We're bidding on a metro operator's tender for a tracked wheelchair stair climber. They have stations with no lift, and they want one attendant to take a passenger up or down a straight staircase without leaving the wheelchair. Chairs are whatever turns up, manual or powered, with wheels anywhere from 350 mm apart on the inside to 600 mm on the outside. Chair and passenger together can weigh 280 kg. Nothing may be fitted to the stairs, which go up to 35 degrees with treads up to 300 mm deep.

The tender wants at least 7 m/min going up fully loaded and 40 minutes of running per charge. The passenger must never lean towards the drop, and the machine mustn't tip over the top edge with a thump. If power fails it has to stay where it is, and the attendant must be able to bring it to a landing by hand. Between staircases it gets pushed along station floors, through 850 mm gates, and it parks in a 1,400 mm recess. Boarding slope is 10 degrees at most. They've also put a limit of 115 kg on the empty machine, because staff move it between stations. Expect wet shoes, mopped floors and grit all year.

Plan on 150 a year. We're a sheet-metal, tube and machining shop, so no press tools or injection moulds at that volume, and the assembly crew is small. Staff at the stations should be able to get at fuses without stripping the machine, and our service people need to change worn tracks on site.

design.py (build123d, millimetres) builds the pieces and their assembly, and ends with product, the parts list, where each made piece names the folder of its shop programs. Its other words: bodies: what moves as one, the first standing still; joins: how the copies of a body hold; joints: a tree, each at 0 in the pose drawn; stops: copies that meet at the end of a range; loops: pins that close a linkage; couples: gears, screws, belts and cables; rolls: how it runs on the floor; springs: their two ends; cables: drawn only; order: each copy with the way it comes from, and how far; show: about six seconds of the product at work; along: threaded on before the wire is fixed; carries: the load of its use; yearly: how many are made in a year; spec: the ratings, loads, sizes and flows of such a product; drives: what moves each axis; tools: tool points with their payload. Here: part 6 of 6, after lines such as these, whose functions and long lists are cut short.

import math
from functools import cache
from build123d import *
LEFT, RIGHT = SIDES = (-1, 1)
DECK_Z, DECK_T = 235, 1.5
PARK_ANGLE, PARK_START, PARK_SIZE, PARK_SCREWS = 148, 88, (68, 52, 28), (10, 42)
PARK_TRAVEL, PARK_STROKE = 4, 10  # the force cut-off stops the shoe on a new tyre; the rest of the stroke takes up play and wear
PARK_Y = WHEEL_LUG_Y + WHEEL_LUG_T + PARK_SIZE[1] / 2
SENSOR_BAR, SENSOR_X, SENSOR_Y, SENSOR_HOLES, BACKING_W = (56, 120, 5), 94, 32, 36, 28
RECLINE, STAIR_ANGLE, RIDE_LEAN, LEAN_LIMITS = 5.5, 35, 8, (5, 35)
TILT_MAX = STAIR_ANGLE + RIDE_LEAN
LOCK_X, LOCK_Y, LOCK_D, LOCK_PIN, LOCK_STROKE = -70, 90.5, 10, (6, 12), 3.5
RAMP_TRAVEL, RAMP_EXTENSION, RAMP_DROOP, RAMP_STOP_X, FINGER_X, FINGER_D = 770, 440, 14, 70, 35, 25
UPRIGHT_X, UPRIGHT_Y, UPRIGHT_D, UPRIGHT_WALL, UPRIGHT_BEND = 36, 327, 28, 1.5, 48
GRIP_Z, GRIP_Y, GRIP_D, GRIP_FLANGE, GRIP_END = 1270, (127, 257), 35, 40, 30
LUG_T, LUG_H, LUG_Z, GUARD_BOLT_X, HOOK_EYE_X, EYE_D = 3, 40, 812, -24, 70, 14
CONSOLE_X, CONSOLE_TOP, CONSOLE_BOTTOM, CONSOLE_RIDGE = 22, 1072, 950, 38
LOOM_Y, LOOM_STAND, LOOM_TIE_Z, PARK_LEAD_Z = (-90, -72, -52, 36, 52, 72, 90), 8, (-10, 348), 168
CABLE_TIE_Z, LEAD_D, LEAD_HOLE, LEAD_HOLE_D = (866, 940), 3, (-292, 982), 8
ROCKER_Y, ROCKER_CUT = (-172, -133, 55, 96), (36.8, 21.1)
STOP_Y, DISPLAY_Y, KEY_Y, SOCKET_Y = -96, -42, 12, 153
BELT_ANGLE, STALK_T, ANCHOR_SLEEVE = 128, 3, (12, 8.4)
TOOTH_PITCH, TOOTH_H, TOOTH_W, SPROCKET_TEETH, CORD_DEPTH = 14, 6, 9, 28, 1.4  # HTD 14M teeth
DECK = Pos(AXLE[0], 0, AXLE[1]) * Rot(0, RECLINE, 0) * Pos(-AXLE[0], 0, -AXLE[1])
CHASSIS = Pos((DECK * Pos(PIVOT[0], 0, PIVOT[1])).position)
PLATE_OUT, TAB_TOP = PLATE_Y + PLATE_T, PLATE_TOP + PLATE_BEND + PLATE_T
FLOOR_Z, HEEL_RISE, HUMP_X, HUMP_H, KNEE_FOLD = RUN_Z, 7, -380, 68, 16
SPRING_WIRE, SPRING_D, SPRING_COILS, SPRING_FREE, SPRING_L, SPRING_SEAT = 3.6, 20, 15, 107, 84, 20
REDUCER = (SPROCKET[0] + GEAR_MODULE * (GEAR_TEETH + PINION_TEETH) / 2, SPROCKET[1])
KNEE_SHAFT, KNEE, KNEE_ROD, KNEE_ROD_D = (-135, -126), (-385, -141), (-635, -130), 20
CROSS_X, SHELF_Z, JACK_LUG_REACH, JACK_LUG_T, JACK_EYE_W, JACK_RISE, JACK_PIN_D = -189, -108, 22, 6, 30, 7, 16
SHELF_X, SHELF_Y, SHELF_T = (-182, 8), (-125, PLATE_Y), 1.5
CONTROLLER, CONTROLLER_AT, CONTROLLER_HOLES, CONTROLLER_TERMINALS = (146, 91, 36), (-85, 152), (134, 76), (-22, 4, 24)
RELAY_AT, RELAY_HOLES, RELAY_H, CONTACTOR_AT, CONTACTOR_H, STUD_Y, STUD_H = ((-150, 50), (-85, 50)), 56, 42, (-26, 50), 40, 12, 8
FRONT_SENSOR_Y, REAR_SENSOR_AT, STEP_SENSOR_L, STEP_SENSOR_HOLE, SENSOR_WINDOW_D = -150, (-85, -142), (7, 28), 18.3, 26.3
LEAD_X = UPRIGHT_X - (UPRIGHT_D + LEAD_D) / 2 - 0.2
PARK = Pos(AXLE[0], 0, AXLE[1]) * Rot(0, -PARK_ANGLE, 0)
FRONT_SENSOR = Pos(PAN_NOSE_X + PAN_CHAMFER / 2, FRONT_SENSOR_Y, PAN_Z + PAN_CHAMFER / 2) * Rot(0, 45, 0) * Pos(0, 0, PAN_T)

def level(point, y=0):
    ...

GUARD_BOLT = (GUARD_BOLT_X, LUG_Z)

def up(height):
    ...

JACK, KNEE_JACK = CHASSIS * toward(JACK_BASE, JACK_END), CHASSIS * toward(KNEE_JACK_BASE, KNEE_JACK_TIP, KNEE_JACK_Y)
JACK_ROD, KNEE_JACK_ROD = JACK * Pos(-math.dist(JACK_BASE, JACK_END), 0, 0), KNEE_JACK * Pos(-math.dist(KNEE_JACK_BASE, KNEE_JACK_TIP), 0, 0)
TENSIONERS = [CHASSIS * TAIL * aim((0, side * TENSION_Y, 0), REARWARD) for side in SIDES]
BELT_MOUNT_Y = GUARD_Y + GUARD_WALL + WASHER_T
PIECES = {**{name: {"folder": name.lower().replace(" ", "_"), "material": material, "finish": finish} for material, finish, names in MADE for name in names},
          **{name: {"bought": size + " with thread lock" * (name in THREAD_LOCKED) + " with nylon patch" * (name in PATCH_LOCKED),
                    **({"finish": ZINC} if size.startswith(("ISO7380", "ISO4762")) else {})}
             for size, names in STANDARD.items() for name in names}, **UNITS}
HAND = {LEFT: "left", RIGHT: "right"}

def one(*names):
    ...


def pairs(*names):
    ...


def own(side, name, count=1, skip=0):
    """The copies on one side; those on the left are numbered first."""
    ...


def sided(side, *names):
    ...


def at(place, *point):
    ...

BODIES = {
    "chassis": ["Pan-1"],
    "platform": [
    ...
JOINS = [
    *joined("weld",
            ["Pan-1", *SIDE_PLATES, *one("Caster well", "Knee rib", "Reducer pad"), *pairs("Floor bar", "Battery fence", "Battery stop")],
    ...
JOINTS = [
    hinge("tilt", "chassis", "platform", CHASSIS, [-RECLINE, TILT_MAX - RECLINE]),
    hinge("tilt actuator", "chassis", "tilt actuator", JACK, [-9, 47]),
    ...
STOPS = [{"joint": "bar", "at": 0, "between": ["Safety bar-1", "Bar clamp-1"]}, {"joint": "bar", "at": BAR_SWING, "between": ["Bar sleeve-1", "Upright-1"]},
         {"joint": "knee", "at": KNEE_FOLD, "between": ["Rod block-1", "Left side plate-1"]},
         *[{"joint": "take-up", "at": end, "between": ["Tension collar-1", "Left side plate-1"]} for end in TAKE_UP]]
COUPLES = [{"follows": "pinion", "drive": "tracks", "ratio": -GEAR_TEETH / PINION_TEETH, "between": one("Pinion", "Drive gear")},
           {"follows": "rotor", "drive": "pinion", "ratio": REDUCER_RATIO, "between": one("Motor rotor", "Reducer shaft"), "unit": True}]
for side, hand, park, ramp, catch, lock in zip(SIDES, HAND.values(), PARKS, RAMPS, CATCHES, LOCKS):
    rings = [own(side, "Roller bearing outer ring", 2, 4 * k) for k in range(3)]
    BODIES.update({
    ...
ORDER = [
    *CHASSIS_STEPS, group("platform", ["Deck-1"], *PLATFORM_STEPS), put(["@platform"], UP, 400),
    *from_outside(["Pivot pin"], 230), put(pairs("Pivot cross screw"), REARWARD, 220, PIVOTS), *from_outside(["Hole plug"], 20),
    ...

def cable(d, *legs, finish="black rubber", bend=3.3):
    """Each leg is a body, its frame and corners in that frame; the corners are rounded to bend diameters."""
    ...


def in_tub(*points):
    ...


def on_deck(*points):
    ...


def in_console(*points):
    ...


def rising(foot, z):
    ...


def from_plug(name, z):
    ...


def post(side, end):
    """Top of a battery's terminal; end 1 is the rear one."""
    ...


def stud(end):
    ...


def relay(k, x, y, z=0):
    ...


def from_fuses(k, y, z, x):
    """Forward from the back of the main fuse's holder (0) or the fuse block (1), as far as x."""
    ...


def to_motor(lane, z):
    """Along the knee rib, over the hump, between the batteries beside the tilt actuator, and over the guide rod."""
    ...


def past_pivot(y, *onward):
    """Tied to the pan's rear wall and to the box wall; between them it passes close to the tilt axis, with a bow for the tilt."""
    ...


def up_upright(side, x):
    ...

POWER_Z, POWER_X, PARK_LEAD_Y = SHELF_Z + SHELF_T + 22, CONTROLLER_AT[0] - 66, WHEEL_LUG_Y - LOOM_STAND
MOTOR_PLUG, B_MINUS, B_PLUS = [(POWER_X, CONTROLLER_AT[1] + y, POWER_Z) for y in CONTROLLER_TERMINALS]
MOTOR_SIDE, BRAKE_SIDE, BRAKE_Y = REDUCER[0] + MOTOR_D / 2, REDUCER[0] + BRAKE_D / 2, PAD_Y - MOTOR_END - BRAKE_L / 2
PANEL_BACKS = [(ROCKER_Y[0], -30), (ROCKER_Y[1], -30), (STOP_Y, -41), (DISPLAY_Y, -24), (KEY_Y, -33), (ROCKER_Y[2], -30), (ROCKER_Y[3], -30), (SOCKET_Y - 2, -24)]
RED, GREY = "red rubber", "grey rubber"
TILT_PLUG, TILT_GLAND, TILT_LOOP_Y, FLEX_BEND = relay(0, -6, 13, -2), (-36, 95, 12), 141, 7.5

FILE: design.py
# Rails: 25.6 V, 24 Ah from the two batteries in series, through the 60 A main fuse. Behind the main contactor, on 10 mm2, it feeds the 50 A controller,
#   and through the fuse block the relays of tilt (20 A fuse) and knee (15 A). Ahead of the contactor the block feeds the logic board (5 A fuse; 3 A)
#   and takes the charger's 4 A from the console's socket (10 A). Its negative bus is their return. The board makes 5 V, 0.1 A, for its controller and the sensors.
# Track motor, 28 A and 42 A at peak: from the controller, on 2 x 6 mm2. Its brake (2 x 0.5 A) and Hall encoder: the board's brake driver and counter inputs.
# Tilt actuator (14 A) and knee actuator (10 A): from their relays, on 2 x 2.5 mm2; the board drives the relay coils and reads the actuators' potentiometers.
# Parking actuators (0.6 A each): fed and told by the board. Inclinometer and the step sensors, one at the nose for going down and one at the heel: board inputs.
# Console loom, 12 cores: rockers, charge display, and the chain of key switch, stop button, belt switch and the socket's inhibit contact.
#   The chain feeds the contactor's coil: opening it cuts every drive. It goes on through the lean switch and the run button to the brake and the
#   controller's enable input, so the tracks stand and are braked unless both are closed, whatever the program does.
#   The board also stops raising the deck when the inclinometer reads the upper of LEAN_LIMITS.
#   It stops lowering at the lower one, or when the lean switch opens while the inclinometer reads under 30 degrees,
#   unless the board's level switch is closed and the front step sensor sees floor.
CABLES = [
    cable(7, in_tub(post(RIGHT, -1), (-640, 190, -94), (-640, -190, -94), post(LEFT, -1))),
    cable(7, in_tub(post(LEFT, 1), (-425, -199, -39), (-375, -199, -39), (-320, -199, -66), (-70, -199, -66), *from_fuses(0, 0, -8, -30)[::-1]), finish=RED),
    cable(7, in_tub(*from_fuses(0, -6, 10, -26), (-26, -150, -36), (-26, 10, -36), stud(-1)), finish=RED),
    cable(7, in_tub(stud(1), (-26, 100, -46), (-120, B_PLUS[1] + 2, -44), (-186, B_PLUS[1] + 2, -35), (-186, *B_PLUS[1:]), B_PLUS), finish=RED),
    cable(7, in_tub(post(RIGHT, 1), (-420, 194, -38), (-300, B_MINUS[1], -50), (-200, *B_MINUS[1:]), B_MINUS)),
    cable(10, in_tub(MOTOR_PLUG, (-188, *MOTOR_PLUG[1:]), (-188, -39, POWER_Z), *to_motor(-39, -88), (MOTOR_SIDE, -19, REDUCER[1]))),
    cable(4, in_tub(*from_plug("brake", -76), (-185, -102, -76), (-215, -54, -90), *to_motor(-54, -90), (-740, BRAKE_Y, REDUCER[1]), (BRAKE_SIDE, BRAKE_Y, REDUCER[1]))),
    cable(4, in_tub(*from_plug("encoder", -76), (-180, -73, -76), (-215, -49, -90), *to_motor(-49, -90), (-740, -60, REDUCER[1]), (MOTOR_SIDE, -60, REDUCER[1]))),
    cable(4, in_tub(*from_plug("front sensor", -76), (-215, -54, -80), *to_motor(-54, -84), (-740, -180, -114), (-792, -180, -114), (-815, -180, -150), (-918, -180, -150)),
          ("chassis", CHASSIS * FRONT_SENSOR, (0, -30, 22), (0, -9, 22))),
    cable(4, in_tub(*from_plug("rear sensor", -62), *rising((*REAR_SENSOR_AT, SHELF_Z + SHELF_T + STEP_SENSOR_L[1]), -62)[::-1])),
    # The tilt actuator's lead leaves its angled plug and the gear housing along the pivot's axis, and takes the swing in a wide, level loop
    cable(6, in_tub(TILT_PLUG, (TILT_PLUG[0], TILT_LOOP_Y, TILT_PLUG[2])), ("tilt actuator", JACK, (TILT_GLAND[0], TILT_LOOP_Y, TILT_GLAND[2]), TILT_GLAND), bend=FLEX_BEND),
    cable(4, in_tub(*from_plug("tilt position", -56), (-200, 0, -46)), ("tilt actuator", JACK, (-46, 24, 62), (-46, 24, 30))),
    cable(6, in_tub(*rising(relay(1, -6, -8), -42), (-120, -98, -42)), ("knee actuator", KNEE_JACK, (-190, 64, 0), (-150, 64, 0))),
    cable(4, in_tub(*from_plug("knee position", -58), (-150, -110, -56)), ("knee actuator", KNEE_JACK, (-180, 46, 0), (-150, 46, 0))),
    cable(6, in_tub(*from_fuses(0, -8, 1, -17), *from_fuses(1, -7, 0, -17)[::-1]), finish=RED),
    cable(6, in_tub(stud(1), (-56, 58, -50), (-56, -100, -46), *from_fuses(1, -9, 12, -56)[::-1]), finish=RED),
    cable(6, in_tub(*rising((POWER_X + 3, B_MINUS[1], POWER_Z + 5), -53), (-64, 110, -53), (-64, -100, -53), *from_fuses(1, 0, 5, -64)[::-1])),
    *[cable(6, in_tub(*from_fuses(1, y, z, x), (x, -60, -36), *rising(relay(k, 4, 8), -36)[::-1])) for k, y, z, x in ((0, 0, 13, -74), (1, 9, 12, -44))],
    *[cable(4, in_tub(*from_plug(name, -49), *rising(relay(k, 6, -11), -49)[::-1])) for k, name in enumerate(("tilt relay", "knee relay"))],
    cable(5, in_tub(*from_plug("supply", -66), *from_fuses(1, 9, -8, -40)[::-1])),
    cable(4, in_tub(*from_plug("contactor", -78), (-40, 6, -78), (-40, CONTACTOR_AT[1] - 22, -78))),
    cable(5, in_tub(*from_plug("controller", -70), (10, 8, -70), (10, CONTROLLER_AT[1], POWER_Z), (CONTROLLER_AT[0] + 64, CONTROLLER_AT[1], POWER_Z))),
    *[cable(4, in_tub(*from_plug(name, -62)), *past_pivot(y, (12, side * 72, 425), (SENSOR_X, side * 84, 458), (SENSOR_X, side * (SENSOR_Y + 17), 458)))
      for side, name, y in ((LEFT, "inclinometer", LOOM_Y[2]), (RIGHT, "lean switch", LOOM_Y[4]))],
    *[cable(4, in_tub(*from_plug(f"{HAND[side]} parking", -70)),
            *past_pivot(y, (8, side * PARK_LEAD_Y, 380), (8, side * PARK_LEAD_Y, PARK_LEAD_Z), (-215, side * PARK_LEAD_Y, PARK_LEAD_Z)),
            ("platform", DECK * PARK, *[(PARK_START + PARK_SIZE[0] + back, side * y, 6) for back, y in ((24, PARK_LEAD_Y - 6), (24, PARK_Y - 14), (0, PARK_Y - 14))]))
      for side, y in zip(SIDES, (LOOM_Y[0], LOOM_Y[-1]))],
    cable(7, in_tub(*from_plug("console", -62)), *past_pivot(LOOM_Y[1], (14, -130, 435), *up_upright(LEFT, 0)), in_console((-8, ROCKER_Y[0], -58), (-8, ROCKER_Y[0], -30))),
    cable(6, in_tub(*from_fuses(1, 9, 0, -18), (-18, -90, -50), (8, -20, -50)), *past_pivot(LOOM_Y[5], (14, 130, 435), *up_upright(RIGHT, -3)), in_console((0, SOCKET_Y, -50), (0, SOCKET_Y, -24))),
    cable(3, in_tub(*from_plug("run button", -62)),
          *past_pivot(LOOM_Y[3], (24, 130, 425), (UPRIGHT_X + 4, UPRIGHT_Y, 425), (UPRIGHT_X + 4, UPRIGHT_Y + 3, GRIP_Z - 40), (UPRIGHT_X, UPRIGHT_Y - 10, GRIP_Z - 10),
                      (UPRIGHT_X, UPRIGHT_Y - 40, GRIP_Z + 2), (UPRIGHT_X, GRIP_Y[0] + 28, GRIP_Z))),
    *[cable(3, in_console((4, a + 4, za), (4, a + 4, -54), (4, b - 4, -54), (4, b - 4, zb))) for (a, za), (b, zb) in zip(PANEL_BACKS, PANEL_BACKS[1:])],
    cable(3, ("platform", DECK * level(GUARD_BOLT, -BELT_MOUNT_Y - STALK_T) * Rot(0, -BELT_ANGLE, 0), (58, 22, -14), (44, 22, -14)),
          on_deck((LEAD_X, -UPRIGHT_Y, LUG_Z + LUG_H / 2 + 5), (LEAD_X, -UPRIGHT_Y, CABLE_TIE_Z[1] + 10), (CONSOLE_X - 22, *LEAD_HOLE), (CONSOLE_X + 24, *LEAD_HOLE)),
          in_console((-5, STOP_Y - 30, -64), (-5, STOP_Y, -58), (-5, STOP_Y, -41)), finish=GREY),
]

TRACK_LEAD = SPROCKET_TEETH * TOOTH_PITCH


def on_both(joint, value):
    return {f"{hand} {joint}": value for hand in HAND.values()}


product = {
    "name": "Tracked wheelchair stair climber with tilting platform",
    "yearly": 150,
    "pieces": PIECES,
    "bodies": BODIES,
    "joins": JOINS,
    "joints": JOINTS,
    "stops": STOPS,
    "loops": [{"between": ["tilt rod", "platform"], "at": at(JACK_ROD), "axis": [0, 1, 0]},
              {"between": ["knee rod", "rear links"], "at": at(KNEE_JACK_ROD), "axis": [0, 1, 0]},
              *[{"between": [f"{HAND[side]} rod block", "front links"], "at": at(CHASSIS * level(KNEE_ROD, side * PLATE_OUT)), "axis": [0, 1, 0]} for side in SIDES]],
    "springs": [{"copy": spring, "from": ["chassis", at(place * up(-SPRING_SEAT - SPRING_L))], "to": ["idler axle", at(place * up(-SPRING_SEAT))]}
                for spring, place in zip(pairs("Tension spring"), TENSIONERS)],
    "couples": COUPLES,
    # The tracks' speed is that under load, 7.9 m/min; going down they run at 138 degrees a second, 9 m/min
    "drives": [{"joint": "tilt", "by": one("Tilt actuator", "Tilt actuator rod"), "rated": 1850, "peak": 2200, "speed": 3, "brake": True},
               {"joint": "knee", "by": one("Knee actuator", "Knee actuator rod"), "rated": 1090, "peak": 1300, "speed": 4, "brake": True},
               {"joint": "tracks", "by": one("Motor stator", "Motor rotor"), "rated": 222, "peak": 330, "speed": 121, "brake": True},
               *[{"joint": f"{HAND[side]} parking brake", "by": sided(side, "Parking actuator", "Parking shoe"), "rated": 400, "peak": 500, "speed": 5, "brake": True}
                 for side in SIDES]],
    "tools": [{"on": "Deck-1", "at": at(DECK, -380, 0, DECK_Z), "payload_kg": 280}],
    "carries": [{"on": ["Deck-1"], "newtons": 2750}],
    "cables": CABLES,
    "order": ORDER,
    "rolls": {"along": [1, 0, 0], "wheels": [[f"{HAND[side]} wheel", *own(side, "Floor wheel")] for side in SIDES]},
    "show": [{"move": {**on_both("catch", 180), "bar": 95, "headrest arm": 60, **on_both("parking brake", PARK_TRAVEL)}, "seconds": 0.6},
             {"move": {**on_both("ramp", RAMP_TRAVEL), **on_both("ramp extension", RAMP_EXTENSION)}, "seconds": 0.8},
             {"move": {**on_both("ramp hinge", -RAMP_DROOP), **on_both("ramp lock", LOCK_STROKE)}, "seconds": 0.4},
             {"move": {**on_both("ramp hinge", 0), **on_both("ramp lock", 0)}, "seconds": 0.3},
             {"move": {**on_both("ramp", 0), **on_both("ramp extension", 0), "bar": 0, **on_both("parking brake", 0)}, "seconds": 0.7},
             {"move": {**on_both("catch", 0), "tilt": RIDE_LEAN - RECLINE}, "seconds": 0.3},
             {"move": {"tilt": TILT_MAX - RECLINE, "tracks": 360, "roll": TRACK_LEAD}, "seconds": 1.4, "steady": True},
             {"move": {"knee": KNEE_FOLD, "take-up": 9, "tracks": 720, "roll": 2 * TRACK_LEAD}, "seconds": 1.3, "steady": True},
             {"move": {"tilt": 0, "knee": 0, "take-up": 0, "headrest arm": 0}, "seconds": 1.1}],
    "spec": {"size": [1258, 757, 1290], "grams": 131500, "volts": 24, "watts": 750, "run_hours": 0.67},
}
